Subject: Delta robot for our packing lines

We build packing lines for food plants. We need a four-axis delta pick-and-place robot that hangs over a belt, picks loose products and lays them turned into trays. We expect to take 300 a year. It should be mid-priced: cost matters, but a stopped line costs our customers more.

The payload is 3 kg and the working diameter 1,130 mm, held over at least 100 mm of height. In the middle we need 400 mm of stroke. Typical duty is 80 picks a minute, 700 mm out and back, with about 0.3 s for each way. In that time it must also turn a 3 kg tray, 200 mm square, by 180 degrees. It should repeat within 0.3 mm and 1 degree.

Our frame has three M12 bolts on a 757 mm circle. The fixed part must stay within a 1,000 mm circle, and the whole robot under 65 kg. There is no floor space beside the line for anything else. Tools fit ISO 9409-1-50-4-M6. Suction cups screw into G1/4, and vacuum comes by a 16 mm hose. Each station has one single-phase circuit, 200 to 240 V and 16 A, and 24 V DC at 6 A.

The halls reach 40 °C and are hosed down, so we ask for IP65. When a guard opens, the robot must stop under control, lose its drive power and not sag, to ISO 10218-1.

The maker has turning, milling, sheet metal, assembly and test departments. It buys castings, mouldings, forgings, extrusions, gears, springs, electronics and surface treatment from regular suppliers.

The designer's answer:

**What the belt asks of the arms**

A 700 mm move in 0.3 s needs 4 × 0.7 / 0.3² = 31 m/s² and peaks at 4.7 m/s. With 3 kg of payload and an estimated 3.5 kg of moving parts, that is about 200 N. A pick takes 0.75 s, which leaves 0.15 s for gripping and release.

**1. Arm lengths follow from the edge of the work.**
- At 565 mm sideways, a forearm of 800 mm leans asin(565/800) = 45 degrees. The ball joints allow 48. A 700 mm forearm would need 54.
- The upper arm is 315 mm, on shoulders 225 mm from the middle, and swings from 40 degrees up to 100 down. With 250 mm arms, those limits would leave only about 74 mm of height at full diameter.
- Two parallel rods per arm, with balls 100 mm apart, keep the platform level.

**2. The drives lie in a pinwheel.** Each shoulder axis is tangential, so reducer, motor, brake and encoder lie in line in one lobe of the base. Upright motors with bevel gears would add another mesh and its play. With its mounting ledges, the base stays within an 893 mm circle.

**3. Shoulder torque.**
- In the middle of the work, the hardest-worked rod pair carries 2/3 × 200 / sin 34° = 238 N, on a lever of 0.30 m: 71 N m. Drive inertia adds 0.26 kg m² × 58 rad/s² = 15 N m and weight about 9. The total is 95 N m at about 500 degrees/s.
- The motor that fits the lobe peaks at 10 N m, so direct drive fails. A 31:1 planetary reducer gives 4 × 31 × 0.94 = 116 N m rated and 770 degrees/s. The amplifiers hold the peak to the reducer's 250 N m.
- The reducer's output bearings carry the arm.
- The spring brake holds 3.2 × 31 = 99 N m, against about 9 N m of weight in the middle and 24 at the edge, with the platform out under one arm.

**4. Light rods on open ball joints.**
- Carbon tubes, 16 × 13 mm, weigh 75 g each. Aluminium of that size would weigh about 130 g.
- Acetal half cups sit on hardened 16 mm balls. Two springs at each end of a pair pull 3.6 N/mm × 13 mm = 47 N each.
- In a crash, closed rod ends would have to bend or break. These pull off and go back on by hand.

**5. The turn comes down a telescopic shaft.**
- A motor on the platform would add over 1.2 kg of motor and reducer parts to the moving mass, and a cable along an arm.
- The fourth motor stays in the base. It drives two universal joints, set in phase so that their unevenness cancels, and an acetal slider on three rails in a tube.
- The tray has 3 × (0.2² + 0.2²) / 12 = 0.02 kg m². With about 0.01 for rotor and shaft, 140 rad/s² takes 4.2 N m. The drive gives 7.7 rated and 22 peak. The move peaks at 1,200 degrees/s, of 1,500. Tilted by 44 degrees, the tube sees up to 22 / cos 44° = 31 N m; the universal joints bear 35.
- The shaft stands 52 mm off the middle, so two 52-tooth gears of module 1 carry the turn across to the flange.
- At the top edge of the work the shaft tilts 41 degrees, of 44 allowed. A conical recess in the base's floor gives it room.
- With the forearms off, the rod would pull out of an open tube, and the platform would fall on whoever works below. A slotted stop in the tube's foot, held by three screws, catches the slider. Arms that sink all the way draw the slider out by 349 mm. In a tube of 492 mm the stop would halt it after 279, and the arms would pull on the shaft. The tube is therefore 567 mm long and allows 354.

**6. A swivel for the vacuum.** A hose fixed to the flange would wind up. The stem turns with the flange, and the body with the 16 mm hose port stands still on two O-rings. Two clamp halves hold the adaptor, so it comes off the standard flange.

**7. Electronics on top, without a fan.**
- A cabinet has no floor to stand on. Four amplifiers and the controller hang from a finned chassis on the cover, sloped 2.5 degrees so that water runs off.
- Blowing air through would need openings in an IP65 housing, so the skin sheds the heat.
- The front end makes 380 V at up to 2 kW and draws 10.7 A at 200 V.
- Each stop returns about 72 J from the moving mass and 15 J from the drives. At 2.7 stops a second that is 230 W at most, and the shunt regulator bears 300 W.
- No cable runs along the arms. Motor, brake and encoder leads stay in the base. They plug in at each unit except the fourth motor, whose leads come out through a bush.

**8. Stopping.** Two channels of opposite polarity each hold a relay. When a guard opens, the drives brake on their path and the brakes close. The relays then take away the gate supply and the mains.

**How each family is made, at 300 robots a year**

- Base, cover, chassis: A356 sand castings, milled. Die-casting tools this large would not pay back. They need draft, even walls (6 mm in the base) and chills at heavy places. The base's reducer seats are bored on an outside horizontal machine.
- Upper arms: cored A356 castings with 4 mm walls.
- Platform and gear lid: investment cast A356, for thin walls and ribs. Clamp halves: investment cast stainless 316.
- Sockets, 3,600 a year: die cast A380. Cups, yokes and hub caps: moulded acetal.
- Motor housings, seal rings, drive covers and the shaft's stop: turned 6061. In the base, every bore that an O-ring enters has a 30 degree lead-in.
- Ball studs, tube head, joint flange and pinion: hardened stainless 420. Tool flange: stainless 303. Spindle gear, inside the grease: 42CrMo4.
- Rails: extruded 6063. Gaskets: die-cut foam.
- Bought: reducers, frameless motor parts, brakes, encoders, universal joints, bearings, seals, buffers, carbon tubes, front end, shunt regulator and connectors.

**Assembly and service**

1. Build and close each motor on the bench.
2. Slide each reducer in through its lobe's end, then the motor. Fit seal ring, drive cover and buffers.
3. Fit the lamp, battery and power units to the floor, then the fourth reducer and motor.
4. Lay the harness. Fit the cover, then the amplifier and, once its place on top is worked out, the braking resistor. Until then it is one of the power units on the floor.
5. Bolt on the upper arms.
6. Hang the tube from below, with four screws that a key reaches when the tube is swung aside. The shaft can be changed later without opening the base.
7. Push the platform's rod and slider up into the tube, and fit the stop at its foot.
8. Set the rods on their balls in pairs, hook the springs and clamp on the adaptor.
9. Zero the encoders with pins in the base and platform.
10. Before the forearms come off again, let the arms right down. The stop then catches the platform within 10 mm.

**Check against the brief**

The model below still lacks three changes named under the weak spots, without which it can't be released: the resized springs, the braking resistor's move and a stop that bears the platform's fall.

| Target | Verdict |
|---|---|
| 1,130 mm diameter over 100 mm | Met: about 114 mm, between the slider's cushion and the 100 degree shoulder limit |
| 400 mm stroke in the middle | Met: about 425 mm before arms and rods come near a straight line; the slider allows 462 |
| 3 kg, 80 picks a minute | Torque suffices in the middle, with 95 of 116 N m, and the edge is to be worked out and tested; missed in continuous work at 40 °C while the braking resistor heats the base |
| 180 degrees in 0.3 s | Met by calculation: 4.2 of 7.7 N m |
| 0.3 mm | To be tested; 1 arcmin of reducer play is 0.09 mm at the elbow |
| 1 degree | To be tested; slider and gears alone give about 0.5 |
| 1,000 mm circle | Met: 893 mm |
| 65 kg | Not shown: about 59 kg by estimate, without the resistor's finned plate and guard; all pieces have to be added up and the first robot weighed. My own goal of 52 is missed |
| Frame, flange, G1/4, hose | Met: three M12 on 757 mm, ISO 9409-1-50-4-M6, G1/4 in the stem, a port for 16 mm hose |
| Supply, no floor space | Met: 10.7 of 16 A at 200 V, the 24 V side fused at 5 of 6 A, and all units in or on the base |
| IP65, 40 °C | To be tested; at 40 °C the 80 picks are missed, as above |
| ISO 10218-1 | Missed until the springs are resized, as a hard stop at the edge can lift a cup off its ball; the rest is to be assessed |
| Mid-priced | Not costed; prices for 300 a year have to be asked for and added up |
| Few stopped lines | Not shown; the life of reducers, cups and slider at 80 picks a minute has to be worked out and tested |

Weak spots, each open until what it names is done:
- Long fast work at 40 °C makes the sealed base hot. The controller slows the cycle when a winding reaches 100 °C. That misses the 80 picks, so the braking resistor, up to 230 W of heat, must move into the open air on top of the base, on a cooling plate of its own, sealed and guarded against touch. At 60 K above the air and 10 W/m² K, 230 W take about 0.4 m² of surface, so the plate needs fins. Their size, a place clear of the frame, the guard and the sealed lead have to be worked out, and a heat balance has to show whether that is enough.
- A runaway arm on its buffer puts an estimated 340 N m through the reducer. That is above its 250 N m peak and relies on its emergency rating of 420. A trial on the buffer has to confirm the estimate before release.
- The shoulder ranges cannot be combined freely, so the controller must keep the platform in its work space.
- The stop in the tube's foot is sized to hold the platform, not to catch it from a height. The arms must be let right down before the forearms come off, or the platform could still drop by most of the slider's 462 mm of travel and break the stop. A rule alone is no guard against that, so the stop, its three screws and the slider with its pin, which pass on the same blow, must be sized for this fall.
- The slider runs dry, and its wear is to be tested.
- Only the springs, 2 × 47 = 94 N at each end of a rod pair, keep the cups on their balls. At the edge of the work the rods lean sideways, and their load tries to lift one cup of a pair. This is to be tested at full payload, guard stops included. A cup that jumps off at speed throws the tray, so the springs must first be sized, with a margin, for the rod loads at the edge when the drives brake with their full 250 N m; stronger ones wear the cups faster and must still let go in a crash. With an arm of 0.315 m and 45 degrees of sideways lean, up to 250 / 0.315 × tan 45° / 2 = 397 N lift one cup, so 94 N miss the need by far. Springs, yokes and cups have to be worked out together.

design.py (build123d, millimetres) builds the pieces and their assembly, and ends with product, the parts list, where each made piece names the folder of its shop programs. Its other words: bodies: what moves as one, the first standing still; joins: how the copies of a body hold; joints: a tree, each at 0 in the pose drawn; stops: copies that meet at the end of a range; loops: pins that close a linkage; couples: gears, screws, belts and cables; springs: their two ends; cables: drawn only; order: each copy with the way it comes from, and how far; show: about six seconds of the product at work; stands: false if it is held, hung or bolted down; mounted: what a wall, door or bench holds; yearly: how many are made in a year; spec: the ratings, loads, sizes and flows of such a product; drives: what moves each axis; tools: tool points with their payload; tolerances: datums, sizes and fits that matter, by piece. Part 1 of 4:

FILE: design.py
"""Four-axis delta robot for picking and packing: 1,130 mm working diameter, 3 kg, amplifiers on the base."""

import functools
import math

from build123d import *


# Axes. In the base, z = 0 is the plane of the shoulder axes and +x points along the first arm.
BASE_TURN = -60
SECTORS = (0, 120, 240)
SHOULDER_R = 225
ARM_L = 315
ARM_DOWN = 17.5
ARM_UP_MOST, ARM_DOWN_MOST = 40, 100
FOREARM_L = 800
BALL_Y = 50
WRIST_R = 75
SHAFT_X = -52  # the telescopic shaft stands beside the middle, between two arms
ELBOW_R = SHOULDER_R + ARM_L * math.cos(math.radians(ARM_DOWN))
ELBOW_Z = -ARM_L * math.sin(math.radians(ARM_DOWN))
ROD_LEAN = math.degrees(math.asin((ELBOW_R - WRIST_R) / FOREARM_L))
WRIST_Z = ELBOW_Z - FOREARM_L * math.cos(math.radians(ROD_LEAN))

# Holes and threads
PITCH = {2.5: 0.45, 3: 0.5, 4: 0.7, 5: 0.8, 6: 1, 8: 1.25, 10: 1.5, 12: 1.75}
TAP_DRILL = {2.5: 2.05, 3: 2.5, 4: 3.3, 5: 4.2, 6: 5, 8: 6.8, 10: 8.5, 12: 10.2}
CLEAR = {2.5: 2.9, 3: 3.4, 4: 4.5, 5: 5.5, 6: 6.6}
RUN_OUT = 3  # pitches of drilled hole under a thread
LEAD_IN = 0.5
RAMP, RAMP_ANGLE = 0.8, 30  # rise and slope of the lead-in at every bore that an O-ring enters
G_QUARTER, G_PITCH, G_DRILL = 13.157, 1.337, 11.8  # pipe thread G1/4
G_HALF, G_HALF_PITCH, G_HALF_DRILL = 20.955, 1.814, 19  # pipe thread G1/2

# Base
DRAFT = 2
WALL = 6
EDGE_R = 6
RIM_Z, FLOOR_Z = 83, -42
SIDE_X, FRONT_Y, END_Y = 200, 44, 322  # long wall, and the two faces of a lobe, at the rim
BARREL_R, BARREL_DRAFT, BARREL_BLEND = 72, 3, 40
OUTER_X = SHOULDER_R + BARREL_R / math.cos(math.radians(BARREL_DRAFT)) + RIM_Z * math.tan(math.radians(BARREL_DRAFT))
NOTCH_R, NOTCH_Y = 57, -50
RIM_W, RIM_T = 18, 10
LEDGE = [(296, 101), (318, 106), (335, 130), (335, 288), (322, 310), (296, 314)]
LEDGE_T = 28
MOUNT_AT, MOUNT_D, MOUNT_Z, MOUNT_DEPTH = (316, 208), 43, 105, 26  # ceiling mount, three M12
MOUNT_PAD_R = 42
COVER_SCREWS = [(193, -120), (196, 48), (294, 51), (285, 208), (294, 315), (158, 315)]
COVER_BOSS_R, COVER_BOSS_H, COVER_TAP = 8, 21, 12
SEAT_Y, SEAT_D, SEAT_BOSS_R, SEAT_TAP = 66, 119, 68, 10  # the reducer's seat
RING_Y, RING_SEAT_D = 50, 106.2
PORT_D, PORT_Y, PORT_LIP_D, PORT_LIP_Y = 120, 296, 125, 316  # opening in the end of a lobe
PORT_SCREW_Y = 307  # the drive cover's set screw, sunk in the barrel's underside
PORT_RELIEF_Y = 304  # the O-ring passes the set screw's hole without touching
BUFFER_D, BUFFER_H, BUFFER_TAP = 36, 12, 10
BUFFER_ZS = (62, -21)
WEDGE_D, WEDGE_H, WEDGE_TILT, WEDGE_SHIFT = 38.1, 9.7, 45, 6  # turns the upper buffer's face toward the arm's back
WEDGE_SCREWS, WEDGE_FLOOR, WEDGE_SINK = [(-10.5, 5), (10.5, 5)], 3.5, 9.5
MASTER_AT, MASTER_PIN, MASTER_Y, MASTER_DEPTH = (49, 36), 6, 47.5, 13  # a pin put in here carries the arm level, to zero its encoder
RECESS = [(108, FLOOR_Z), (33, 33), (30, 39), (29, 58)]  # room for the shaft to tilt
THETA_SEAT_Z, THETA_SEAT_D, THETA_SEAT_T, THETA_TAP = 74, 94, 16, 9
RIB_T, RIB_Z = 6, -10
LAMP_AT, LAMP_HOLE = (80, -134), 16.5
BATTERY_AT, BATTERY_SPAN, BATTERY_Z, BOND_AT = (108, 50), 68, -24, (60, 80)  # and the base's earth screw
SHUNT_AT, SHUNT = (120, -82), (50, 130, 32)  # takes the braking energy
FRONT_END_AT, FRONT_END = (108, 160), (70, 136, 32)  # makes the link's 380 V from the mains
COOLED_Z, COOLED_TAP, COOLED_EDGE, COOLED_PLATE = -29, 8, 7, 2  # both lie with their whole plates on milled pads of the floor

# Top cover
GASKET_T, COVER_GAP = 4, 2.7  # closed-cell silicone foam as cut, and its rebate: 32% of squeeze, 22 to 41% over the tolerances
FOAM_T, GASKET_GAP = 2, 1.25  # the amplifier's gasket and its rebate
LAND_W, REBATE_R, AMP_LAND = 11, 10, 2.5  # cover and amplifier seat metal on metal, outside their gaskets
COVER_Z = RIM_Z + COVER_GAP
CROWN_Z, CROWN_FALL, COVER_T = 114, 0.05, 5
SCALLOP_Z, SCALLOP_R, SPOT_D, SPOT_DEPTH = 89, 10, 11, 1.6
MOUNT_GAP_R = 24
TOWER_D, TOWER_Z = 110, 190  # over the fourth motor
PANEL_AT, PANEL_PAD, PANEL_Z, PANEL_SPAN, PANEL_HOLE = (-140, 0), (44, 80), 111, 60, 10
COVER_EARTH = (0, 130, 92)

# Amplifier: z = 0 is the chassis's sealing face
AMP_AT, AMP_SLOPE = (100, -22, 117), 2.5
AMP_W, AMP_L, AMP_H, AMP_R = 146, 442, 41, 8
AMP_SIDE = [(-225, -1), (225, -1), (225, 3), (216, 6), (215, 19), (186, 41), (-163, 41), (-166, 39), (-186, 39), (-198, 29), (-225, 29)]
AMP_NOSE = (56, -201, 5)  # the low end is narrower above its flange: half width, start and height
AMP_ROOM, AMP_CEILING, AMP_DECK = (114, 392), 22, 28
PEDESTAL = (156, 454)
FIN_GAPS, FIN_GAP, FIN_PITCH = 9, 10.5, 15.5
AMP_SCREWS = [(x, y) for x in (-62, 62) for y in (-170, -60, 50, 160)]
AMP_TAP = 11
SOCKET_FIELD = (-62, 122, 124, 104)  # bare of fins: corner and size
SOCKET_KINDS, INLET_KINDS = ("Stop", "Ethernet", "Input", "Output", "Belt"), ("Supply", "Mains")  # the inlets carry pins
SOCKETS_AT = [(x, y) for y in (146, 176) for x in (-39, -13, 13, 39)][:len(SOCKET_KINDS + INLET_KINDS)]
EARTHS_AT = [(46, y) for y in (161, 174, 187)]  # one screw each for the inlet's, the base's and the cover's earth wire
LUG_T, LUG_L, LOCK_WASHER = 0.8, 14, (8, 4.3, 0.5)  # ring terminal, and serrated washer DIN 6798 A 4.3
BOARD_T, BOARD_Z, BOSS_D = 1.6, 10, 7.5  # the amplifier boards hang under bosses that end at BOARD_Z
SERVO_BOARD, SERVO_YS = (106, 78), (-152, -72, 8, 88)
SERVO_HOLES = [(x, y) for x in (-24, 48) for y in (-34, 34)]
MODULE_AT, MODULE, MODULE_ROWS, MODULE_LIFT = (-8, -3), (22, 44.4, 5.4), 25.23, 3  # power module SDIP-25L
MODULE_SHIFT, MODULE_SPAN, MODULE_TAP, MODULE_ACCESS = 0.8, 39.3, 6, 6.5  # its two screws, reached through the board
MODULE_POWER_PINS = (20.5, 15.8, 11.1, 6.4, -0.1, -6.6, -11.3, -16, -20.7)
MODULE_SIGNAL_PINS = (20.75, 18.4, 14.8, 12.45, 10.1, 6.5, 4.15, 0.55, -1.8, -4.15, -7.75, -10.1, -13.7, -16.05, -18.4, -20.75)
SERVO_PLUGS = {"serial": (-47, 29), "link": (-40.5, 5), "motor": (-44, -20), "sensor": (46, -4)}  # under the board
STANDOFF_L = 35  # leaves 10 between the link capacitors and the controller's pins
CONTROL_BOARD, CONTROL_AT = (82, 318), (12, -32)
CONTROL_PLUGS = {  # on the board, which hangs with its parts downward
    "mains": [(-14.5, 118.5)], "front end": [(-14.5, 100.5), (23.5, 118.5)], "link": [(-24, 132), (24, 132), (-16, 149), (16, 149)],
    "24 V": [(28, -22)], "stop": [(-18, -17)], "ethernet": [(0, -140)], "inputs": [(-35, 42)], "outputs": [(35, 42)], "belts": [(23, -146)],
    "serial": [(34, -128 + 16 * k) for k in (0, 1, 2, 3)], "encoder": [(-34, -128 + 21 * k) for k in (0, 1, 2, 3)], "brake": [(-30 + 11 * k, -42) for k in (0, 1, 2)],
    "lamp": [(4, -42)], "panel": [(34, -60)], "battery": [(-24, -151)], "shunt": [(34, 14)],
}
FUSES_AT, FUSE_HOLE = [(-35, 104), (3, 104)], 2.7  # the mains fuses' holders
STANDOFFS_AT = [(x, y) for x in (-24, 48) for y in (SERVO_YS[0] - 34, *[at + 34 for at in SERVO_YS[1:]])]

# Arm drive: z runs along the shoulder axis from the middle of the arm into the lobe
ARM_RATIO = 31
OUTPUT_Z, OUTPUT_D, OUTPUT_PCD, OUTPUT_TURN = 30, 63, 50, 15  # size 90 flange output
NOSE_Z, NOSE_D = 44, 90
FLANGE_D, FLANGE_T, FLANGE_PCD = 118, 8, 109
REDUCER_D, REDUCER_END = 92, 136
RING_D, RING_Z, RING_SEAL = 106, 34, (63, 80, 9)
DRIVE_COVER_D, DRIVE_COVER_Z = 124, 321
PRY_Z, PRY_GROOVE = 318.4, (1.85, 2.5)  # in the cover's rim, for a screwdriver
BRAKE_D, BRAKE_L, BRAKE_PCD, BRAKE_BORE = 76, 37, 66, 14
ENCODER_D, ENCODER_L, ENCODER_SPAN, ENCODER_BORE = 38, 18, 46, 8
ENCODER_PLATE_T = 3.04
BEARINGS = {"6004": (20, 42, 12), "6002": (15, 32, 9), "6900": (10, 22, 6), "688": (8, 16, 5), "6804": (20, 32, 7), "6801": (12, 21, 5)}
SEAL_CORD, SEAL_GROOVE = 2, (2.65, 1.6)  # O-rings: cord; width and depth of the groove, for 20% of squeeze
KEY_PLAY = 0.2  # over a key's back


class ArmMotor:  # z = 0 is the face that meets the reducer
    d, length, pilot, pilot_l = 104, 104, 70, 3
    waist, waist_zs, bell = 80, (8, 89), 85  # the housing between its two flanges, and its bore behind the stator
    front, rear, front_z = "6004", "6002", 2
    stator, stack, stack_z, gap_d, winding, rim, rotor_bore = 72, 70, 22, 44, 5.5, 2.2, 26  # a slim rotor: the axis holds 24 J at full speed
    shrink, pin = 0.09, (3, 6, 2.2)  # the stator is still 0.02 tight at 100 C; a spring pin stands in its groove: diameter, length, depth of the groove
    spigot, shield, wave = 4, 9, (31.6, 26.4, 0.4, 1.6)
    screw, screw_l, pcd = 5, 120, 95
    closing, closing_l, closing_tap = 4, 16, 10
    outlet, outlet_r, cable = 8, 41, 7
    stub, stub_l, key = 19, 32, (6, 20, 3.5)
    braked = True


class ThetaMotor:
    d, length, pilot, pilot_l = 64, 39, 30, 2.5
    front, rear, front_z = "6900", "688", 2
    stator, stack, stack_z, gap_d, winding, rim, rotor_bore = 50, 14, 14, 35, 4, 1.6, 16
    shrink, bell = 0.07, 51.4
    earth_way, earth_z, earth_spot = 115, 5, (8.5, 0.25)
    spigot, shield, wave = 3, 5, (15.6, 12.8, 0.2, 1)
    screw, screw_l, pcd = 3, 50, 57
    closing, closing_l, closing_tap = 3, 12, 9
    outlet, outlet_z, cable = 6, 32.5, 4
    stub, stub_l, key = 9, 18, (3, 10, 1.8)
    braked = False


AIR_GAP, MAGNET_OUT, BOND = 0.6, 2, 0.04
BRAKE_KEY = (5, 12, 3)  # width, length, depth in the shaft
BRAKE_FLANGE, BRAKE_DISC, BRAKE_PLATE, BRAKE_HUB = 5, 5.5, 4, (22, 14)
OUTLET_WAY, BRAKE_WAY, ENCODER_WAY, SMALL_SOCKET = 180, 205, 210, (8, 10, 6)  # where the leads plug in
MOTOR_SOCKET, MOTOR_SOCKET_R, MOTOR_SOCKET_SPAN, MOTOR_SOCKET_EAR = (12, 18, 14), 45, 28, 2.5  # on the end shield, within the motor's outline
BEARING_SLIP = 0.01  # the outer rings slide in their seats; only the turning inner rings are pressed
THETA_RATIO = 20
THETA_PILOT, THETA_PILOT_L, THETA_FLANGE, THETA_PCD, THETA_FLANGE_T, THETA_END = 64, 8, 86, 79, 5, 116  # size 64 flange output
THETA_OUTPUT_D, THETA_OUTPUT_PCD, THETA_OUTPUT_RECESS, THETA_OUTPUT_TAP, THETA_DOWEL = 40, 31.5, (20, 4), 10, (5, 10)  # ISO 9409-1-31.5-4-M5

# Upper arm: x runs to the elbow, y down, z along the shoulder axis
HUB_R, HUB_ZS, ARM_Z, FLARE_R = 44, (-31, 33), 26, 120
KNEE, CROOK, TIP_R = (255, -40), (252, -1), 10
ARM_DRAFT, ARM_EDGE = 1.5, 3
ARM_WALL, ARM_FLOOR_Z, BOLT_SEAT_Z, BOLT_SEAT_D = 4, 20.5, 22, 64
WINDOW = [(257, -33), (293, -7), (256, -7)]
CAP_D, CAP_L, CAP_GROOVE_D, CAP_GROOVE, CAP_MOUTH, CAP_T = 78, 11, 79.4, 3, 74, 1.6
CAP_HOOK, CAP_CREST, CAP_FINGER, CAP_SLIT, CAP_WALL = 0.35, 9, 12, 1.5, 1.3  # four snap fingers
CAP_NOTCH = (8, 2)  # underneath, to pry the cap off
MASTER_FACE = (20, 24)  # a milled hollow that rests on the zeroing pin: diameter and floor
ARM_DOWEL = (6, 12)
TIP_Z, STUD_TAP = 25, 16.5

# Ball joints and forearms: x runs along the rod, z outward along the line of the balls
STUD_ROOT = 1.6
BALL_D, STUD_NECK, STUD_D, STUD_COLLAR, STUD_FLATS, STUD_THREAD = 16, 7, 16, 4, 14, 15
HEAD_R = 14.5
CUP_D, CUP_SKIRT, CUP_PLAY, CUP_FLAT = 21, 3, 0.06, 10
CUP_GRIP, CUP_EJECTOR = 0.05, 2.5  # a light press; a pin through the socket's crown pushes a worn cup out
NECK_D, NECK_SLIM, NECK_FULL, NECK_L = 18.5, 15.5, 36, 49
SPIGOT_D, SPIGOT_L, NECK_CORE = 12.8, 20, (8, 14)
TUBE_D, TUBE_BORE = 16, 13
PIN_X, PIN_D, PIN_L = 41, 4, 28
YOKE_IN, YOKE_T, YOKE_EYE, YOKE_BRIDGE, YOKE_L, YOKE_WAIST = 9.6, 4, 6, 15.5, 23, 4.6
SPRING_Y, ANCHOR_D, YOKE_WEB = 8, 2.6, 3.2
ANCHOR_W, ANCHOR_RIM = 6.6, 3  # a lug reaches into each end of a spring: its width, and what stands beyond its hole
SPRING_D, SPRING_WIRE, SPRING_COILS, SPRING_STRETCH = 11, 1.6, 19, 13  # 3.6 N/mm: 47 N, and 650 MPa in the hooks
SPRING_END = YOKE_L + SPRING_WIRE / 2
SPRING_L = 2 * (BALL_Y - SPRING_END)  # from hook to hook, at the middle of the wire
HOOK_SAG = 0.35  # a hook bears on the two edges of its hole
ANCHOR_Z = SPRING_END + HOOK_SAG - (ANCHOR_D - SPRING_WIRE) / 2

# Telescopic shaft
JOINT_Z, JOINT_UP = 35, 43  # upper joint in the base; lower joint over the wrist balls
JOINT_D, JOINT_L, JOINT_THROAT, JOINT_PIN_Z = 22, 25, 13, 19
JOINT_BORE, ROD_D, ROD_WALL = 12, 12.7, 2.1
JOINT_STUB, JOINT_FLANGE_T, JOINT_SPIGOT_L = JOINT_BORE - 0.02, 4, 3  # the upper joint hangs on a flange, which unscrews from below
JOINT_TOP = JOINT_Z + JOINT_L
THETA_OUTPUT_Z = JOINT_TOP + JOINT_FLANGE_T
SHAFT_D, SHAFT_WALL, SHAFT_TOP, SHAFT_L = 38.1, 1.6, 8, 567
SHAFT_BORE = SHAFT_D - 2 * SHAFT_WALL
PLUG_SEAT, PLUG_L, PLUG_LIP = 35.5, 10, 2  # the head in the tube's top; the lower end drains through its slotted stop
CUSHION_D, CUSHION_H = 20, 5  # under the head
STOP_L, STOP_SLOT, STOP_TAP = 10, 14, 4.8  # in the tube's foot, under the rails; the slot lets it onto the rod
RAIL_W, RAIL_R, RAIL_WAYS = 8, 11, (90, 210, 330)  # flat keys whose backs lie in the tube's bore: width, inner face
RAIL_BOND, RAIL_L = 0.05, SHAFT_L - PLUG_L - STOP_L
RAIL_SCREWS = [28] + [84 + 61 * k for k in range(8)] + [SHAFT_L - STOP_L - 5]  # down from the tube's top
SLIDER_D, SLIDER_L = 34.4, 80
SLIDE_IN, SLIDE_OUT = 108, 354  # from the cushion to the stop; the arms draw the slider out by 349 at most
RAIL_PLAY, RAIL_RELIEF, WAY_FLARE = 0.08, 0.5, (0.6, 3)  # the slider's ways bear on their flanks only
SLEEVE_AF, SLEEVE_GRIP, SLEEVE_BORE = 15.875, 0.06, 12.8  # a hexagon welded on the rod drives the slider
SLIDER_PIN_WAY, SLIDER_PIN_L, SLIDER_PIN_SHIFT = 30, 26, 3  # the pin only keeps the slider on
SLIDER_Z = SHAFT_TOP - PLUG_L - CUSHION_H - SLIDE_IN
ROD_L = round(SLIDER_Z - (WRIST_Z + JOINT_UP + JOINT_THROAT) - 0.5, 1)
CROSS_PIN = 4

# Platform: z = 0 is the plane of the wrist balls
BAR_R, PLATFORM_TOP, SEAM_Z, PLATFORM_WALL = 10, 7, 8, 3
WAIST_R, BELLY = 50, [(44, -27), (76, -9)]
HUB_D, HUB_Z = 60, -44
GUSSET, GUSSET_T = [(20, 5), (20, -42), (30, -42), (42, -37), (56, -36), (73, -8), (73, 5)], 4
CASE_D, GEAR_ROOM_D, GEAR_FLOOR = 63, 57, -7
LID_T, LID_TOP, LID_CONE = 4, 17.5, (13, 25)
LID_CAP_D, LID_CAP_Z = 50, 19  # over the spindle's nut
LID_SCREWS = [(34, 0), (SHAFT_X / 2, 26), (SHAFT_X / 2, -26), (SHAFT_X - 34, 0)]
LID_DOWELS, LID_EAR, LID_TAP = [(SHAFT_X / 2, 19), (SHAFT_X / 2, -19)], 6, 7
GEAR_MODULE, GEAR_TEETH, GEAR_Z, GEAR_W, BACKLASH = 1, 52, -6, 8, 0.06
GEAR_AF, GEAR_NECK, GEAR_HUB = 14, 16, 22  # the gear sits on a hexagon of the spindle
SPINDLE_ZS, SPINDLE_SEAL, PINION_SEAL, PINION_Z = (-38, -18), (22, 28, 4), (12, 18, 3), -14  # bearings and seals
RETAINER_D, RETAINER_BORE, RETAINER_T, RETAINER_PCD = 48, 29, 2.66, 41  # clamps the outer rings of the spindle's bearings on their shoulder
RETAINER_ROOM_D, RETAINER_GAP, RETAINER_TAP = 50, 0.3, 9  # the rings stand proud of the floor under it
PRELOAD = 0.08  # the outer spacer is about so much longer than the inner one
TOOL_Z, TOOL_TOP, TOOL_D, TOOL_PCD, TOOL_RECESS, TOOL_PIN = -57, -45, 63, 50, (31.5, 6), 6  # ISO 9409-1-50-4-M6
LIP_T, LIP_RISE, GROOVE_D, GROOVE_Z = 2.5, 0.8, 59, 6  # clamping lip of flange and adaptor, from the faces that meet
SPINDLE_END, SPINDLE_THREAD = 9, (12, 1)
TOOL_MASTER_WAY, TOOL_MASTER_DEPTH = 60, 6  # a pin through the flange's locating hole enters the hub here, to zero the fourth axis

# Clamp and vacuum adaptor: z = 0 is the tool flange's face
CLAMP_D, CLAMP_W, CLAMP_GAP, CLAMP_SCREW_X, CLAMP_EAR = 72, 11, 1, 40.5, (45, 5)
ADAPTOR_D, ADAPTOR_ZS = 78, (-6.5, -42, -52)
NOZZLE = [(50, -66), (36, -78)]  # diameter, lower end
HOSE_WAY, HOSE_Z, HOSE_D, HOSE_RS = 232, -23, 30, (35, 57)  # white side port
NIPPLE_Z, NIPPLE_R, COLLAR_SCREW_Z, COLLAR_SCREW_R = -32, 38.5, -61, 24
CHAMBER_D, CHAMBER_Z = 8, -16
SWIVEL_PLAY, SWIVEL_SEAL_ZS, SWIVEL_GROOVE = 0.1, (-10, -42), 1.75  # the ports stand still on two O-rings while the stem turns
GALLERY, COLLAR_GROOVE = (30, -33, -19), (34, COLLAR_SCREW_Z - 2.5, COLLAR_SCREW_Z + 2.5)  # round the stem: floor and ends
HANG = -(WRIST_Z + TOOL_Z + NOZZLE[-1][1])  # shoulder axes over the adaptor's nose


UP = (Align.CENTER, Align.CENTER, Align.MIN)
DOWN = (Align.CENTER, Align.CENTER, Align.MAX)


def sin(degrees):
    return math.sin(math.radians(degrees))


def cos(degrees):
    return math.cos(math.radians(degrees))


def tan(degrees):
    return math.tan(math.radians(degrees))


def turned_by(point, angle):
    x, y = point[:2]
    return (x * cos(angle) - y * sin(angle), x * sin(angle) + y * cos(angle), *point[2:])


def thrice(points):
    """The points of one sector, in all three."""
    return [turned_by(p, a) for a in SECTORS for p in points]


def ring_of(pcd, count, start=0):
    return [turned_by((pcd / 2, 0), start + 360 * k / count) for k in range(count)]


def facing(at, way):
    """A place whose z axis points along way."""
    return Location(Plane(at, z_dir=way))


def radial(r, angle, z):
    return facing((r * cos(angle), r * sin(angle), z), (cos(angle), sin(angle), 0))


def outline(points, plane=Plane.XY):
    """A face through (x, y) points; (x, y, r) is reached by an arc, clockwise if r is positive."""
    with BuildSketch() as sketch:
        with BuildLine():
            for a, b in zip(points[-1:] + points, points):
                if len(b) > 2:
                    RadiusArc(a[:2], b[:2], b[2])
                else:
                    Line(a[:2], b)
        make_face()
    face = sketch.sketch.face()
    return plane * (face if face.normal_at().Z > 0 else -face)


def half(points):
    """The half section of a round piece, from (radius, z) points."""
    return outline(points, Plane.XZ)


def tangent(point, centre, r, side):
    """Where a line from point touches a circle."""
    dx, dy = point[0] - centre[0], point[1] - centre[1]
    angle = math.atan2(dy, dx) + side * math.acos(r / math.hypot(dx, dy))
    return (centre[0] + r * math.cos(angle), centre[1] + r * math.sin(angle))


class Drilled(BasePartObject):
    """A blind hole with the drill's point."""

    def __init__(self, d, depth):
        super().__init__(Solid.revolve(half([(0, 0), (d / 2, 0), (d / 2, -depth), (0, -depth - 0.18 * d)]), 360, Axis.Z), mode=Mode.SUBTRACT)


class Tapped(BasePartObject):
    """A blind thread at its major diameter, and the drilled hole under it."""

    def __init__(self, d, depth, pitch=None, drill=None):
        r, end = (drill or TAP_DRILL[d]) / 2, depth + RUN_OUT * (pitch or PITCH[d])
        shape = half([(0, 0), (d / 2, 0), (d / 2, -depth), (r, -depth), (r, -end), (0, -end - 0.36 * r)])
        super().__init__(Solid.revolve(shape, 360, Axis.Z), mode=Mode.SUBTRACT)


class Round(BasePartObject):
    """A cylinder of diameter d between two heights."""

    def __init__(self, d, z0, z1, mode=Mode.ADD):
        super().__init__(Solid.make_cylinder(d / 2, abs(z1 - z0), Plane.XY.offset(min(z0, z1))), mode=mode)


class Bored(Round):
    def __init__(self, d, z0, z1):
        super().__init__(d, z0, z1, Mode.SUBTRACT)


class Ramp(BasePartObject):
    """The lead-in for an O-ring, at the mouth of a bore of diameter d that opens upward at z."""

    def __init__(self, d, z):
        length = RAMP / tan(RAMP_ANGLE)
        super().__init__(Solid.make_cone(d / 2, d / 2 + RAMP, length, Plane.XY.offset(z - length)), mode=Mode.SUBTRACT)


class Keyway(BasePartObject):
    """A closed keyway on the +x side of a shaft of diameter d, with its middle at z."""

    def __init__(self, key, d, z):
        width, length, depth = key
        with BuildPart() as slot:
            with BuildSketch(Plane((d / 2 - depth, 0, z), x_dir=(0, 0, 1), z_dir=(1, 0, 0))):
                SlotOverall(length, width)
            extrude(amount=depth + 1)
        super().__init__(slot.part, mode=Mode.SUBTRACT)


class Drafted(BasePartObject):
    """A flat sketch drawn up or down (amount), its sides leaning in by angle; a negative angle widens it."""

    def __init__(self, sketch, amount, angle=DRAFT, mode=Mode.ADD):
        way, solids = Vector(0, 0, math.copysign(1, amount)), []
        for face in sketch.faces():
            solid = Solid.extrude(face, way * abs(amount))
            sides = [f for f in solid.faces() if abs(f.normal_at().Z) < 0.5]
            solids.append(solid.draft(sides, Plane(face.center(), z_dir=way), angle))
        super().__init__(Part(solids), mode=mode)


def pad(size, r, at, z):
    """A rounded rectangle at height z."""
    with BuildSketch() as sketch:
        RectangleRounded(*size, r)
    return Pos(*at[:2], z) * sketch.sketch


def sharp_edges(solid):
    """The edges at which two faces meet with a crease."""
    faces = {}
    for face in solid.faces():
        for edge in face.edges():
            faces.setdefault(edge, []).append(face)
    return [e for e, f in faces.items() if len(f) == 2 and f[0].normal_at(e @ 0.5).dot(f[1].normal_at(e @ 0.5)) < cos(10)]


def sectors():
    return PolarLocations(0, len(SECTORS))


DRIVE = Location(Plane((SHOULDER_R, 0, 0), x_dir=(1, 0, 0), z_dir=(0, 1, 0)))  # a drive in its sector
AMP = Pos(AMP_AT) * Rot(AMP_SLOPE, 0, 0)  # the amplifier in the base
NOTCH_X = SHOULDER_R - NOTCH_R / cos(DRAFT)
WEDGE, LOW_BUFFER = (Location(Plane((x, 0, z), x_dir=(0, 1, 0), z_dir=(cos(DRAFT), 0, -sin(DRAFT))))
                     for z, x in zip(BUFFER_ZS, (SIDE_X - (RIM_Z - BUFFER_ZS[0]) * tan(DRAFT), NOTCH_X + BUFFER_ZS[1] * tan(DRAFT))))
WEDGE_FACE = Pos(0, 0, WEDGE_H) * Rot(WEDGE_TILT, 0, 0) * Pos(0, WEDGE_SHIFT, 0)
BUFFERS = [WEDGE * WEDGE_FACE, LOW_BUFFER]
MASTER_HOLE = DRIVE * facing((*MASTER_AT, MASTER_Y), (0, 0, -1))
BATTERY_SCREWS = [(BATTERY_AT[0] + s * BATTERY_SPAN / 2, BATTERY_AT[1]) for s in (-1, 1)]
FLOOR_SCREWS = BATTERY_SCREWS + [BOND_AT]
COOLED = [(SHUNT_AT, SHUNT), (FRONT_END_AT, FRONT_END)]


def plate_screws(at, size):
    return [(at[0] + i * (size[0] / 2 - COOLED_EDGE), at[1] + j * (size[1] / 2 - COOLED_EDGE)) for i in (-1, 1) for j in (-1, 1)]


COOLED_SCREWS = [p for unit in COOLED for p in plate_screws(*unit)]
REDUCER_SCREWS = ring_of(FLANGE_PCD, 8, 22.5)
PANEL_SCREWS = [(PANEL_AT[0], PANEL_AT[1] + s * PANEL_SPAN / 2) for s in (-1, 1)]
THETA_SCREWS = [(SHAFT_X + x, y) for x, y in ring_of(THETA_PCD, 4)]


# ---- Base, cover and amplifier

def pinwheel(inset=0, outer_x=OUTER_X):
    """The corners of the base's rim."""
    side, front, outer, end = SIDE_X - inset, FRONT_Y + inset, outer_x - inset, END_Y - inset
    return thrice([(side, front), (outer, front), (outer, end), ((side - end * sin(120)) / cos(120), end)])


def rim_outline(inset=0, r=EDGE_R):
    with BuildSketch() as rim:
        Polygon(*pinwheel(inset), align=None)
        fillet(rim.vertices(), r)
    return rim.sketch


def rim_opening():
    """What lies inside the sealing face of base, gasket and cover."""
    with BuildSketch() as opening:
        add(rim_outline(RIM_W))
        with Locations(*thrice([MOUNT_AT])):
            Circle(MOUNT_PAD_R, mode=Mode.SUBTRACT)
    return opening.sketch


def tub(inset):
    """The base's three barrels, floor and walls: the skin, or with an inset the room in it."""
    r, floor, blend, edge = BARREL_R - inset, FLOOR_Z + inset, BARREL_BLEND + inset, EDGE_R - inset / 2
    drop, depth = blend - floor - 0.4, RIM_Z + BARREL_R + 5
    reach = math.sqrt((r + blend) ** 2 - drop**2)
    barrel = [
        (SHOULDER_R - reach - 10, RIM_Z), (SHOULDER_R - reach, blend - drop),
        (SHOULDER_R - reach * r / (r + blend), -drop * r / (r + blend), blend),
        (SHOULDER_R + r * cos(BARREL_DRAFT), -r * sin(BARREL_DRAFT), -r),
        (SHOULDER_R + r / cos(BARREL_DRAFT) + RIM_Z * tan(BARREL_DRAFT), RIM_Z),
    ]
    notch_r = NOTCH_R + inset
    arch = [
        (SHOULDER_R, -BARREL_R - 10), (SHOULDER_R - notch_r / cos(DRAFT) - (BARREL_R + 10) * tan(DRAFT), -BARREL_R - 10),
        (SHOULDER_R - notch_r * cos(DRAFT), notch_r * sin(DRAFT)), (SHOULDER_R, notch_r, notch_r),
    ]
    with BuildPart() as notch:
        extrude(outline(arch, Plane.XZ), amount=END_Y / 2, both=True)
        Drafted(pad((4 * NOTCH_R, FRONT_Y - NOTCH_Y + 2 * inset), 1, (SHOULDER_R, (NOTCH_Y + FRONT_Y) / 2), RIM_Z), -depth, -DRAFT, Mode.INTERSECT)
    with BuildPart() as lobe:
        extrude(outline(barrel, Plane.XZ), amount=END_Y + 10, dir=(0, 1, 0))
        split(bisect_by=Plane((0, FRONT_Y + inset, RIM_Z), z_dir=(0, cos(DRAFT), sin(DRAFT))))
        front = lobe.faces().sort_by(Axis.Y)[0]
        fillet([e for e in front.edges() if e.center().Z < RIM_Z - 1 and e.center().X > SHOULDER_R - reach], edge)
    with BuildPart() as body:
        with BuildSketch(Plane.XY.offset(floor)):
            RegularPolygon(SIDE_X + 5, 3, major_radius=False, rotation=60)
        extrude(amount=RIM_Z - floor)
        Drafted(outline(pinwheel(inset, OUTER_X + 20), Plane.XY.offset(RIM_Z)), -depth, mode=Mode.INTERSECT)
        with sectors():
            add(notch.part, mode=Mode.SUBTRACT)
            add(lobe.part)
        Drafted(outline(pinwheel(inset, OUTER_X + 20), Plane.XY.offset(RIM_Z)), -depth, mode=Mode.INTERSECT)
        creases = [(e, thrice([tuple(e.center())])) for e in sharp_edges(body.solid()) if e.center().Z < RIM_Z - 1]
        fillet([e for e, places in creases if not any(x > 0 and abs(y - FRONT_Y) < 20 for x, y, z in places)], edge)
    return body.part


@functools.cache
def base_skin():
    with BuildPart() as ledge:
        with BuildSketch(mode=Mode.PRIVATE) as plan:
            Polygon(*LEDGE, align=None)
            fillet(plan.vertices().filter_by(lambda v: v.X > OUTER_X), EDGE_R)
        Drafted(Pos(0, 0, RIM_Z) * plan.sketch, -LEDGE_T)
        chamfer(ledge.faces().sort_by(Axis.Z)[0].edges().filter_by(lambda e: e.center().X > OUTER_X), 2)
        r = MOUNT_D / 2 - (MOUNT_Z - RIM_Z) * tan(DRAFT)
        boss = Solid.revolve(half([(0, RIM_Z), (MOUNT_D / 2, RIM_Z), (r, MOUNT_Z - 2), (r - 2, MOUNT_Z, -2), (0, MOUNT_Z)]), 360, Axis.Z)
    with BuildPart() as skin:
        add(tub(0))
        with sectors():
            add(ledge.part)
        with Locations(*thrice([MOUNT_AT])):
            add(boss)
        with Locations((SHAFT_X, 0)):
            add(Solid.revolve(half([(0, FLOOR_Z), *RECESS, (0, RECESS[-1][1])]), 360, Axis.Z), mode=Mode.SUBTRACT)
    return skin.part


@functools.cache
def base_room(stock=0):
    """The inside as it is cored, with stock on the seats"""
    slant, seat_low = WALL * math.sqrt(2), THETA_SEAT_Z - THETA_SEAT_T
    cone = [(0, FLOOR_Z), (RECESS[0][0] + slant, FLOOR_Z), (THETA_PILOT / 2 + WALL, RECESS[2][1] - 1), (THETA_PILOT / 2 + WALL, seat_low - 6),
            (THETA_SEAT_D / 2, seat_low), (THETA_SEAT_D / 2, THETA_SEAT_Z + stock), (0, THETA_SEAT_Z + stock)]
    with BuildPart() as bosses:
        with Locations(DRIVE):
            Round(2 * SEAT_BOSS_R, FRONT_Y, SEAT_Y - 2)
            Round(SEAT_D, FRONT_Y, SEAT_Y + stock)
            Round(2 * SEAT_BOSS_R, PORT_Y, END_Y)
        with Locations((SHOULDER_R, PORT_Y, SEAT_BOSS_R - 10)):
            Box(20, END_Y - PORT_Y, RIM_Z - RIM_T - SEAT_BOSS_R + 10, align=(Align.CENTER, Align.MIN, Align.MIN))
        with Locations(WEDGE):
            Round(36, -BUFFER_TAP - 7, -2)
        with Locations(LOW_BUFFER):
            Round(24, -BUFFER_TAP - 9, -2)
        with Locations(*COVER_SCREWS):
            Round(2 * COVER_BOSS_R, RIM_Z - COVER_BOSS_H, RIM_Z)
    with BuildPart() as room:
        add(tub(WALL))
        with BuildSketch(Plane.XY.offset(RIM_Z - RIM_T)):
            Circle(2 * END_Y)
            add(rim_opening(), mode=Mode.SUBTRACT)
        extrude(amount=RIM_T, mode=Mode.SUBTRACT)
        with sectors():
            add(bosses.part, mode=Mode.SUBTRACT)
        with Locations((SHAFT_X, 0)):
            add(Solid.revolve(half(cone), 360, Axis.Z), mode=Mode.SUBTRACT)
        with Locations((0, 0, FLOOR_Z)):
            with sectors():
                Box(NOTCH_X, RIB_T, RIB_Z - FLOOR_Z, align=(Align.MIN, Align.CENTER, Align.MIN), mode=Mode.SUBTRACT)
        with Locations(*FLOOR_SCREWS):
            Bored(12, FLOOR_Z, BATTERY_Z + stock)
        for at, size in COOLED:
            extrude(pad(size[:2], EDGE_R, at, FLOOR_Z), amount=COOLED_Z + stock - FLOOR_Z, mode=Mode.SUBTRACT)
    return room.part


def make_base():
    with BuildPart() as base:
        add(base_skin())
        add(base_room(), mode=Mode.SUBTRACT)
        with sectors():
            with Locations(DRIVE):
                Bored(NOSE_D, FRONT_Y - 5, SEAT_Y + 1)
                Ramp(NOSE_D, SEAT_Y)
                Bored(RING_SEAT_D, FRONT_Y - 5, RING_Y)
                Bored(PORT_D, PORT_Y - 1, END_Y)
                Ramp(PORT_D, PORT_RELIEF_Y)
                Bored(PORT_D + 2 * RAMP, PORT_RELIEF_Y, END_Y)
                Bored(PORT_LIP_D, PORT_LIP_Y, END_Y)
                with Locations(*[(x, y, SEAT_Y) for x, y in REDUCER_SCREWS]):
                    Tapped(5, SEAT_TAP)
            with Locations(LOW_BUFFER):
                Tapped(8, BUFFER_TAP)
            with Locations(*[WEDGE * Pos(at) for at in WEDGE_SCREWS]):
                Tapped(5, BUFFER_TAP)
            with Locations(MASTER_HOLE):
                Bored(MASTER_PIN + 0.01, -MASTER_DEPTH, 0)
            with Locations((SHOULDER_R, PORT_SCREW_Y)):
                Bored(5, 1 - PORT_D / 2, -BARREL_R - 1)
        with Locations(*[(x, y, RIM_Z) for x, y in thrice(COVER_SCREWS)]):
            Tapped(5, COVER_TAP)
        with Locations(*[(x, y, MOUNT_Z) for x, y in thrice([MOUNT_AT])]):
            Tapped(12, MOUNT_DEPTH)
            Bored(TAP_DRILL[12], RIM_Z - LEDGE_T - MOUNT_Z, 0)
        with Locations((SHAFT_X, 0)):
            Bored(THETA_PILOT, RECESS[1][1], THETA_SEAT_Z)
            Ramp(THETA_PILOT, THETA_SEAT_Z)
        with Locations(*[(x, y, THETA_SEAT_Z) for x, y in THETA_SCREWS]):
            Tapped(4, THETA_TAP)
        with Locations(*[(x, y, BATTERY_Z) for x, y in FLOOR_SCREWS]):
            Tapped(4, THETA_TAP)
        with Locations(*[(x, y, COOLED_Z) for x, y in COOLED_SCREWS]):
            Tapped(4, COOLED_TAP)
        with Locations(LAMP_AT):
            Bored(LAMP_HOLE, FLOOR_Z, FLOOR_Z + WALL + 1)
    return base.part


def make_buffer_seat():
    with BuildPart() as seat:
        Round(WEDGE_D, 0, WEDGE_D)
        split(bisect_by=Plane(WEDGE_FACE), keep=Keep.BOTTOM)
        with Locations(*WEDGE_SCREWS):  # under the buffer
            Bored(CLEAR[5], 0, WEDGE_D)
            Bored(WEDGE_SINK, WEDGE_FLOOR, WEDGE_D)
        with Locations(WEDGE_FACE):
            Tapped(8, BUFFER_TAP)
    return seat.part


def cover_outline():
    with BuildSketch() as plan:
        add(rim_outline())
        with Locations(*thrice([MOUNT_AT])):
            Circle(MOUNT_GAP_R, mode=Mode.SUBTRACT)
    return plan.sketch


def cover_rebate(inset=0):
    """What lies inside the land that the cover's screws pass through."""
    corners, width = pinwheel(LAND_W + inset), LAND_W + inset
    with BuildSketch() as rebate:
        Polygon(*corners, align=None)
        with Locations(*thrice([MOUNT_AT])):
            Circle(MOUNT_GAP_R + width, mode=Mode.SUBTRACT)
        fillet(rebate.vertices().filter_by(lambda v: math.hypot(v.X, v.Y) > SHOULDER_R), REBATE_R - inset)
        fillet(rebate.vertices().filter_by(lambda v: math.hypot(v.X, v.Y) < SHOULDER_R), EDGE_R + inset)
    return rebate.sketch


def make_cover_gasket():
    with BuildPart() as gasket:
        with BuildSketch():
            add(cover_rebate(0.5))
            add(rim_opening(), mode=Mode.SUBTRACT)
        extrude(amount=GASKET_T)
    return gasket.part


def crown(drop):
    reach = 1.5 * END_Y
    return Solid.revolve(half([(0, RIM_Z - 10), (reach, RIM_Z - 10), (reach, CROWN_Z - drop - CROWN_FALL * reach), (0, CROWN_Z - drop)]), 360, Axis.Z)


def tower(inset):
    r, flare, top, edge = TOWER_D / 2 - inset, (TOWER_Z - COVER_Z) * tan(DRAFT) / 2, TOWER_Z - inset, 4 - inset / 5
    return Solid.revolve(half([(0, COVER_Z), (r + flare, COVER_Z), (r - flare, top - edge), (r - flare - edge, top, -edge), (0, top)]), 360, Axis.Z)


def pedestal(inset, drop):
    with BuildPart() as block:
        Drafted(pad([side - 2 * inset for side in PEDESTAL], AMP_R + 4 - inset, AMP_AT, COVER_Z + 2), 60)
        split(bisect_by=Plane(AMP).offset(-GASKET_GAP - drop), keep=Keep.BOTTOM)
    return block.part


def cover_room(stock=0):
    """With stock on the earth boss"""
    rise = CROWN_Z - SCALLOP_Z
    with BuildPart() as room:
        Drafted(Pos(0, 0, COVER_Z) * rim_outline(RIM_W), 40)
        add(crown(COVER_T), mode=Mode.INTERSECT)
        add(pedestal(COVER_T + 1, COVER_T + 1))
        with Locations(*[(x, y, COVER_Z) for x, y in thrice(COVER_SCREWS)]):
            Cone(SCALLOP_R + 3, SCALLOP_R + 3 + rise, rise, align=UP, mode=Mode.SUBTRACT)
        with Locations(*[(x, y, COVER_Z) for x, y in thrice([MOUNT_AT])]):
            Cone(MOUNT_PAD_R + 3, MOUNT_PAD_R + 3 + rise, rise, align=UP, mode=Mode.SUBTRACT)
        with Locations(AMP):
            with Locations(*[(x, y, -AMP_TAP - 8) for x, y in AMP_SCREWS]):
                Cone(6, 8, AMP_TAP + 8, align=UP, mode=Mode.SUBTRACT)
        Drafted(pad((AMP_ROOM[0] + 2, AMP_ROOM[1] + 2), AMP_R, AMP_AT, COVER_Z), 60)
        with Locations((SHAFT_X, 0)):
            add(tower(COVER_T))
        with Locations(*[(x, y, CROWN_Z - 17) for x, y in PANEL_SCREWS]):
            Cone(6, 7, 17, align=UP, mode=Mode.SUBTRACT)
        with Locations(Pos(COVER_EARTH) * Pos(0, 0, -stock)):
            Cone(6 - stock / 17, 7, 17 + stock, align=UP, mode=Mode.SUBTRACT)
    return room.part


def cover_skin(stock=0):
    """With stock on the pedestal and the panel's pad."""
    rise = CROWN_Z - SCALLOP_Z
    with BuildPart() as cover:
        add(crown(0))
        add(pedestal(0, -stock))
        fillet(cover.edges(Select.NEW), 3)
        with Locations((SHAFT_X, 0)):
            add(tower(0))
        fillet(cover.edges(Select.NEW), 5)
        Drafted(pad(PANEL_PAD, 6, PANEL_AT, PANEL_Z - 12), 12 + stock)
        fillet(cover.edges(Select.NEW), 2)
        Drafted(Pos(0, 0, COVER_Z) * rim_outline(), TOWER_Z - RIM_Z, mode=Mode.INTERSECT)
        fillet([e for e in cover.edges(Select.NEW) if e.center().Z > COVER_Z + 1], 3)
        with Locations(*[(x, y, SCALLOP_Z + SPOT_DEPTH) for x, y in thrice(COVER_SCREWS)]):
            Cone(SCALLOP_R, SCALLOP_R + rise, rise, align=UP, mode=Mode.SUBTRACT)
        with Locations(*[(x, y, COVER_Z) for x, y in thrice([MOUNT_AT])]):
            Cone(MOUNT_GAP_R, MOUNT_GAP_R + 1, rise, align=UP, mode=Mode.SUBTRACT)
        with Locations(*[(x, y, SCALLOP_Z + SPOT_DEPTH) for x, y in thrice([MOUNT_AT])]):
            Cone(MOUNT_PAD_R + 2, MOUNT_PAD_R + 2 + rise, rise, align=UP, mode=Mode.SUBTRACT)
        add(pedestal(0, -stock))
    return cover.part


def make_top_cover():
    with BuildPart() as cover:
        add(cover_skin())
        add(cover_room(), mode=Mode.SUBTRACT)
        with BuildSketch(Plane.XY.offset(RIM_Z)):
            add(cover_outline())
            add(cover_rebate(), mode=Mode.SUBTRACT)
        extrude(amount=COVER_GAP)
        with Locations(Pos(COVER_EARTH) * Rot(180, 0, 0)):
            Tapped(4, THETA_TAP)
        with Locations(*thrice(COVER_SCREWS)):
            Bored(CLEAR[5], RIM_Z, SCALLOP_Z)
            Bored(SPOT_D, SCALLOP_Z, SCALLOP_Z + SPOT_DEPTH)
        with Locations(AMP):
            with Locations(*[(x, y, -GASKET_GAP) for x, y in AMP_SCREWS]):
                Tapped(4, AMP_TAP)
                Bored(TAP_DRILL[4], -AMP_TAP - 9, 0)
        with Locations(*[(x, y, PANEL_Z) for x, y in PANEL_SCREWS]):
            Tapped(4, THETA_TAP)
        with Locations(PANEL_AT):
            Bored(PANEL_HOLE, COVER_Z, PANEL_Z)
    return cover.part


AMP_REBATE = (AMP_W - 2 * AMP_LAND, AMP_L - 2 * AMP_LAND)


def make_amplifier_gasket():
    with BuildPart() as gasket:
        with BuildSketch():
            RectangleRounded(*[side - 1 for side in AMP_REBATE], AMP_R)
            RectangleRounded(*AMP_ROOM, AMP_R, mode=Mode.SUBTRACT)
            with Locations(*AMP_SCREWS):
                Circle(CLEAR[4] / 2, mode=Mode.SUBTRACT)
        extrude(amount=FOAM_T)
    return gasket.part


BOARD_BOSSES = [(x, y + at) for at in SERVO_YS for x, y in SERVO_HOLES]
MODULE_HOLES = [(MODULE_AT[0] + MODULE_SHIFT, MODULE_AT[1] + s * MODULE_SPAN / 2) for s in (-1, 1)]
MODULES_AT = [(MODULE_AT[0] + MODULE_SHIFT, MODULE_AT[1] + at) for at in SERVO_YS]
MODULE_SCREWS = [(x, y + at) for at in SERVO_YS for x, y in MODULE_HOLES]
SINK_Z, SINK = BOARD_Z + MODULE_LIFT + MODULE[2], (MODULE[0] + 1, MODULE[1] + 4)


def chassis_skin():
    with BuildSketch() as channels:
        with GridLocations(FIN_PITCH, 0, FIN_GAPS, 1):
            Rectangle(FIN_GAP, AMP_L + 20)
        with Locations(SOCKET_FIELD[:2]):
            Rectangle(*SOCKET_FIELD[2:], align=Align.MIN)
    with BuildPart() as chassis:
        Drafted(pad((AMP_W, AMP_L), AMP_R, (0, 0), 0), AMP_H + 1)
        extrude(outline(AMP_SIDE, Plane.YZ), amount=AMP_W, both=True, mode=Mode.INTERSECT)
        Drafted(Pos(0, 0, AMP_DECK) * channels.sketch, AMP_H - AMP_DECK + 1, -DRAFT, Mode.SUBTRACT)
        for side in (-1, 1):
            Drafted(pad((AMP_H, AMP_H), AMP_R, (side * (AMP_NOSE[0] + AMP_H / 2), AMP_NOSE[1] - AMP_H / 2), AMP_NOSE[2]), AMP_H, -DRAFT, Mode.SUBTRACT)
    return chassis.part

def chassis_room(stock=0):
    """With stock under the bosses and the power modules' pads"""
    with BuildPart() as room:
        Drafted(pad(AMP_ROOM, AMP_R, (0, 0), 0), AMP_CEILING)
        fillet(room.edges().group_by(Axis.Z)[-1], 3)
        with Locations(*[(x, y, AMP_CEILING) for x, y in BOARD_BOSSES + EARTHS_AT]):
            Cone(BOSS_D / 2 - stock * tan(4), BOSS_D / 2 + (AMP_CEILING - BOARD_Z) * tan(4), AMP_CEILING - BOARD_Z + stock, align=DOWN, mode=Mode.SUBTRACT)
        for at in MODULES_AT:
            Drafted(pad(SINK, 2, at, AMP_CEILING), SINK_Z - stock - AMP_CEILING, mode=Mode.SUBTRACT)
    return room.part


def make_amplifier_chassis():
    with BuildPart() as chassis:
        add(chassis_skin())
        add(chassis_room(), mode=Mode.SUBTRACT)
        with BuildSketch():
            RectangleRounded(AMP_W, AMP_L, AMP_R)
            RectangleRounded(*AMP_REBATE, AMP_R, mode=Mode.SUBTRACT)
        extrude(amount=-GASKET_GAP)
        with Locations(*AMP_SCREWS):
            Bored(CLEAR[4], 0, AMP_DECK)
            Bored(8, AMP_DECK - 4, AMP_DECK + 1)
        with Locations(*SOCKETS_AT):
            Bored(16, AMP_CEILING, AMP_DECK)
            Bored(24, AMP_DECK - 0.5, AMP_DECK + 1)
        with Locations(*[facing((x, y, BOARD_Z), (0, 0, -1)) for x, y in BOARD_BOSSES]):
            Tapped(3, 8)
        with Locations(*[facing((x, y, SINK_Z), (0, 0, -1)) for x, y in MODULE_SCREWS]):
            Tapped(3, MODULE_TAP)
        with Locations(*[facing((x, y, BOARD_Z), (0, 0, -1)) for x, y in EARTHS_AT]):
            Tapped(4, 9)
    return chassis.part



def make_seal_ring():
    """Centred on the reducer's nose and bonded into the base; the seal goes in from the front."""
    r, bore, seal = RING_D / 2, NOSE_D / 2 + 0.03, RING_SEAL[1] / 2
    back, floor = RING_Y - 0.2, RING_Z + RING_SEAL[2]
    with BuildPart() as ring:
        revolve(half([
            (seal + LEAD_IN, RING_Z), (r - 1, RING_Z), (r, RING_Z + 1), (r, back - LEAD_IN), (r - LEAD_IN, back), (bore + LEAD_IN, back), (bore, back - LEAD_IN),
            (bore, NOSE_Z), (seal - 2, NOSE_Z), (seal - 2, floor), (seal, floor), (seal, RING_Z + 1),
        ]), Axis.Z)
    return ring.part


COVER_SEAL_Z, SET_GROOVE = PORT_Y + 4, (5.4, 2)


def make_drive_cover():
    r, plug = DRIVE_COVER_D / 2, PORT_D / 2 - 0.05
    with BuildPart() as cover:
        revolve(half([
            (0, DRIVE_COVER_Z), (r - 1, DRIVE_COVER_Z), (r, DRIVE_COVER_Z - 1), (r, PORT_LIP_Y), (plug, PORT_LIP_Y),
            (plug, PORT_Y + LEAD_IN), (plug - LEAD_IN, PORT_Y), (plug - 6, PORT_Y), (plug - 6, DRIVE_COVER_Z - 3), (0, DRIVE_COVER_Z - 3),
        ]), Axis.Z)
        for z, (w, depth) in ((COVER_SEAL_Z, SEAL_GROOVE), (PORT_SCREW_Y, SET_GROOVE)):  # O-ring and set screw
            floor = PORT_D / 2 - depth
            revolve(half([(floor, z - w / 2), (r, z - w / 2), (r, z + w / 2), (floor, z + w / 2)]), Axis.Z, mode=Mode.SUBTRACT)
        with BuildSketch(Plane.XZ):
            with Locations((r, PRY_Z)):
                Rectangle(2 * PRY_GROOVE[1], PRY_GROOVE[0])
        revolve(axis=Axis.Z, mode=Mode.SUBTRACT)
    return cover.part


def tie_holes(m):
    return ring_of(m.pcd, 4, 45)


def closing_holes(m):
    """Two screws that clock the end shield and keep the motor shut until it is mounted."""
    return ring_of(m.pcd, 2, 90)


def rear_bearing_z(m):
    return m.length - m.spigot


def motor_back(m):
    return m.length + m.shield


def encoder_z(m):
    return motor_back(m) + (BRAKE_L + ENCODER_PLATE_T if m.braked else 0)


STATOR_PIN = radial(ArmMotor.waist / 2, 0, ArmMotor.stack_z + ArmMotor.stack / 2)
MOTOR_EARTH = radial(ThetaMotor.d / 2 - ThetaMotor.earth_spot[1], ThetaMotor.earth_way, ThetaMotor.earth_z)


def motor_housing(m):
    """The stator is shrunk in, with the housing at 150 C."""
    bore, outside, width = BEARINGS[m.front]
    r, pilot, seat, stator, wall = m.d / 2, m.pilot / 2 - 0.01, (outside + BEARING_SLIP) / 2, (m.stator - m.shrink) / 2, m.front_z + width
    mouth, room, bell, bell_z = (bore + 3 * outside) / 8 + 0.25, m.stator / 2 - m.rim + 0.7, m.bell / 2 + 0.02, m.stack_z + m.stack + 1
    with BuildPart() as housing:
        revolve(half([
            (mouth, -m.pilot_l), (pilot - LEAD_IN, -m.pilot_l), (pilot, LEAD_IN - m.pilot_l), (pilot, 0), (r - LEAD_IN, 0), (r, LEAD_IN), (r, m.length - LEAD_IN), (r - LEAD_IN, m.length),
            (bell + LEAD_IN, m.length), (bell, m.length - LEAD_IN), (bell, bell_z), (stator + LEAD_IN, bell_z), (stator, bell_z - LEAD_IN),
            (stator, m.stack_z), (room, m.stack_z), (room, wall), (seat + LEAD_IN, wall), (seat, wall - LEAD_IN), (seat, m.front_z), (mouth, m.front_z),
        ]), Axis.Z)
        with Locations(*tie_holes(m)):
            Bored(CLEAR[m.screw], 0, m.length)
        with Locations(*[(x, y, m.length) for x, y in closing_holes(m)]):
            Tapped(m.closing, m.closing_tap)
        if m.braked:
            add(make_ring(m.d + 1, m.waist, *m.waist_zs), mode=Mode.SUBTRACT)
            with Locations(STATOR_PIN):
                Bored(m.pin[0], -m.pin[1], 0)
        else:
            with Locations(radial(0, OUTLET_WAY, m.outlet_z)):
                Bored(m.outlet, 0, m.d)  # the leads come out here
            with Locations(MOTOR_EARTH):
                Bored(m.earth_spot[0], 0, 1)
                Tapped(4, THETA_TAP)
    return housing.part


BRAKE_HOLES = ring_of(BRAKE_PCD, 3, 90)
ENCODER_HOLES = ring_of(ENCODER_SPAN, 2)
LEAD_HOLE = turned_by((ArmMotor.outlet_r, 0), OUTLET_WAY)
MOTOR_SOCKET_HOLES, MOTOR_SOCKET_TAP = [turned_by((MOTOR_SOCKET_R, s * MOTOR_SOCKET_SPAN / 2), OUTLET_WAY) for s in (-1, 1)], 6.5


def end_shield(m):
    bore, outside, width = BEARINGS[m.rear]
    r, spigot, seat, front, back = m.d / 2, m.bell / 2, (outside + BEARING_SLIP) / 2, rear_bearing_z(m), motor_back(m)
    floor, mouth = front + width + m.wave[3], 0.4 * outside
    with BuildPart() as shield:
        revolve(half([
            (seat + LEAD_IN, front), (spigot - LEAD_IN, front), (spigot, front + LEAD_IN), (spigot, m.length), (r - LEAD_IN, m.length), (r, m.length + LEAD_IN),
            (r, back - LEAD_IN), (r - LEAD_IN, back), (mouth, back), (mouth, floor), (seat, floor), (seat, front + LEAD_IN),
        ]), Axis.Z)
        with Locations(*tie_holes(m)):
            Bored(CLEAR[m.screw], m.length, back)
        with Locations(*(BRAKE_HOLES if m.braked else ENCODER_HOLES)):
            Bored(4 if m.braked else 3, front, back)
        with Locations(*closing_holes(m)):
            Bored(CLEAR[m.closing], m.length, back)
        if m.braked:
            with Locations(LEAD_HOLE):
                Bored(m.outlet, front, back)  # the winding's leads, to the socket
            with Locations(*[(x, y, back) for x, y in MOTOR_SOCKET_HOLES]):
                Tapped(3, MOTOR_SOCKET_TAP)
    return shield.part


def shaft_steps(m):
    """Diameter and end of each step of a rotor shaft, from the reducer to the encoder."""
    (front, _, front_w), (rear, _, rear_w) = BEARINGS[m.front], BEARINGS[m.rear]
    magnets = (m.stack_z - MAGNET_OUT, m.stack_z + m.stack + MAGNET_OUT)
    steps = [(m.stub, m.front_z - 1), (front + 0.008, m.front_z + front_w), (round(front * 1.25), magnets[0] - 2), (m.rotor_bore + 3, magnets[0]),
             (m.rotor_bore - BOND, magnets[1]), (round(rear * 1.25), rear_bearing_z(m)), (rear + 0.008, rear_bearing_z(m) + rear_w)]
    return steps + [(BRAKE_BORE, encoder_z(m) - 12)] * m.braked + [(ENCODER_BORE - 0.02, encoder_z(m) + ENCODER_L - 3)]


def key_z(m):
    return 3 + m.key[1] / 2 - m.stub_l


BRAKE_KEY_Z = motor_back(ArmMotor) + BRAKE_FLANGE + BRAKE_HUB[1] / 2


def stepped(start, steps, edge=0.3):
    """The half section of a shaft from (diameter, end) steps, with a lead-in at every outer corner."""
    points, sizes = [(0, start)], [0] + [d for d, _ in steps] + [0]
    for before, (d, end), after in zip(sizes, steps, sizes[2:]):
        points += [(d / 2 - edge, start), (d / 2, start + edge)] if d - before > 3 * edge else [(d / 2, start)]
        points += [(d / 2, end - edge), (d / 2 - edge, end)] if d - after > 3 * edge else [(d / 2, end)]
        start = end
    return half(points + [(0, start)])


def rotor_shaft(m):
    with BuildPart() as shaft:
        revolve(stepped(-m.stub_l, shaft_steps(m)), Axis.Z)
        Keyway(m.key, m.stub, key_z(m))
        if m.braked:
            Keyway(BRAKE_KEY, BRAKE_BORE, BRAKE_KEY_Z)
    return shaft.part


def make_arm_motor_housing():
    return motor_housing(ArmMotor)


def make_arm_motor_shield():
    return end_shield(ArmMotor)


def make_arm_motor_shaft():
    return rotor_shaft(ArmMotor)


def make_turn_motor_housing():
    return motor_housing(ThetaMotor)


def make_turn_motor_shield():
    return end_shield(ThetaMotor)


def make_turn_motor_shaft():
    return rotor_shaft(ThetaMotor)


ENCODER_PLATE_BORE = 16


def make_encoder_plate():
    with BuildPart() as plate:
        with BuildSketch():
            Circle(BRAKE_D / 2 + 1)
            Circle(ENCODER_PLATE_BORE / 2, mode=Mode.SUBTRACT)
            with Locations(*BRAKE_HOLES):
                Circle(CLEAR[4] / 2, mode=Mode.SUBTRACT)
            with Locations(*ENCODER_HOLES):
                Circle(3 / 2, mode=Mode.SUBTRACT)
        extrude(amount=ENCODER_PLATE_T)
    return plate.part


# ---- Upper arm

def arm_plan(inset=0):
    hub, tip, elbow = HUB_R - inset, TIP_R - inset, (ARM_L, 0)
    knee, crook = (KNEE[0] - inset / 3, KNEE[1] + inset), (CROOK[0], CROOK[1] - inset)
    top, under = tangent(knee, (0, 0), hub, -1), tangent(crook, (0, 0), hub, 1)
    nose = [tangent(knee, elbow, tip, 1), (*tangent(crook, elbow, tip, -1), -tip)] if not inset else [(WINDOW[1][0] + 2, -TIP_R), (WINDOW[1][0] + 2, 2)]
    return outline([(*top, -hub), knee, *nose, crook, under, (-hub, 0, -hub)])


def both_ways(face, height):
    """A face drawn to both sides of the parting, with draft."""
    with BuildPart() as solid:
        Drafted(face, height, ARM_DRAFT)
        Drafted(face, -height, ARM_DRAFT)
    return solid.part
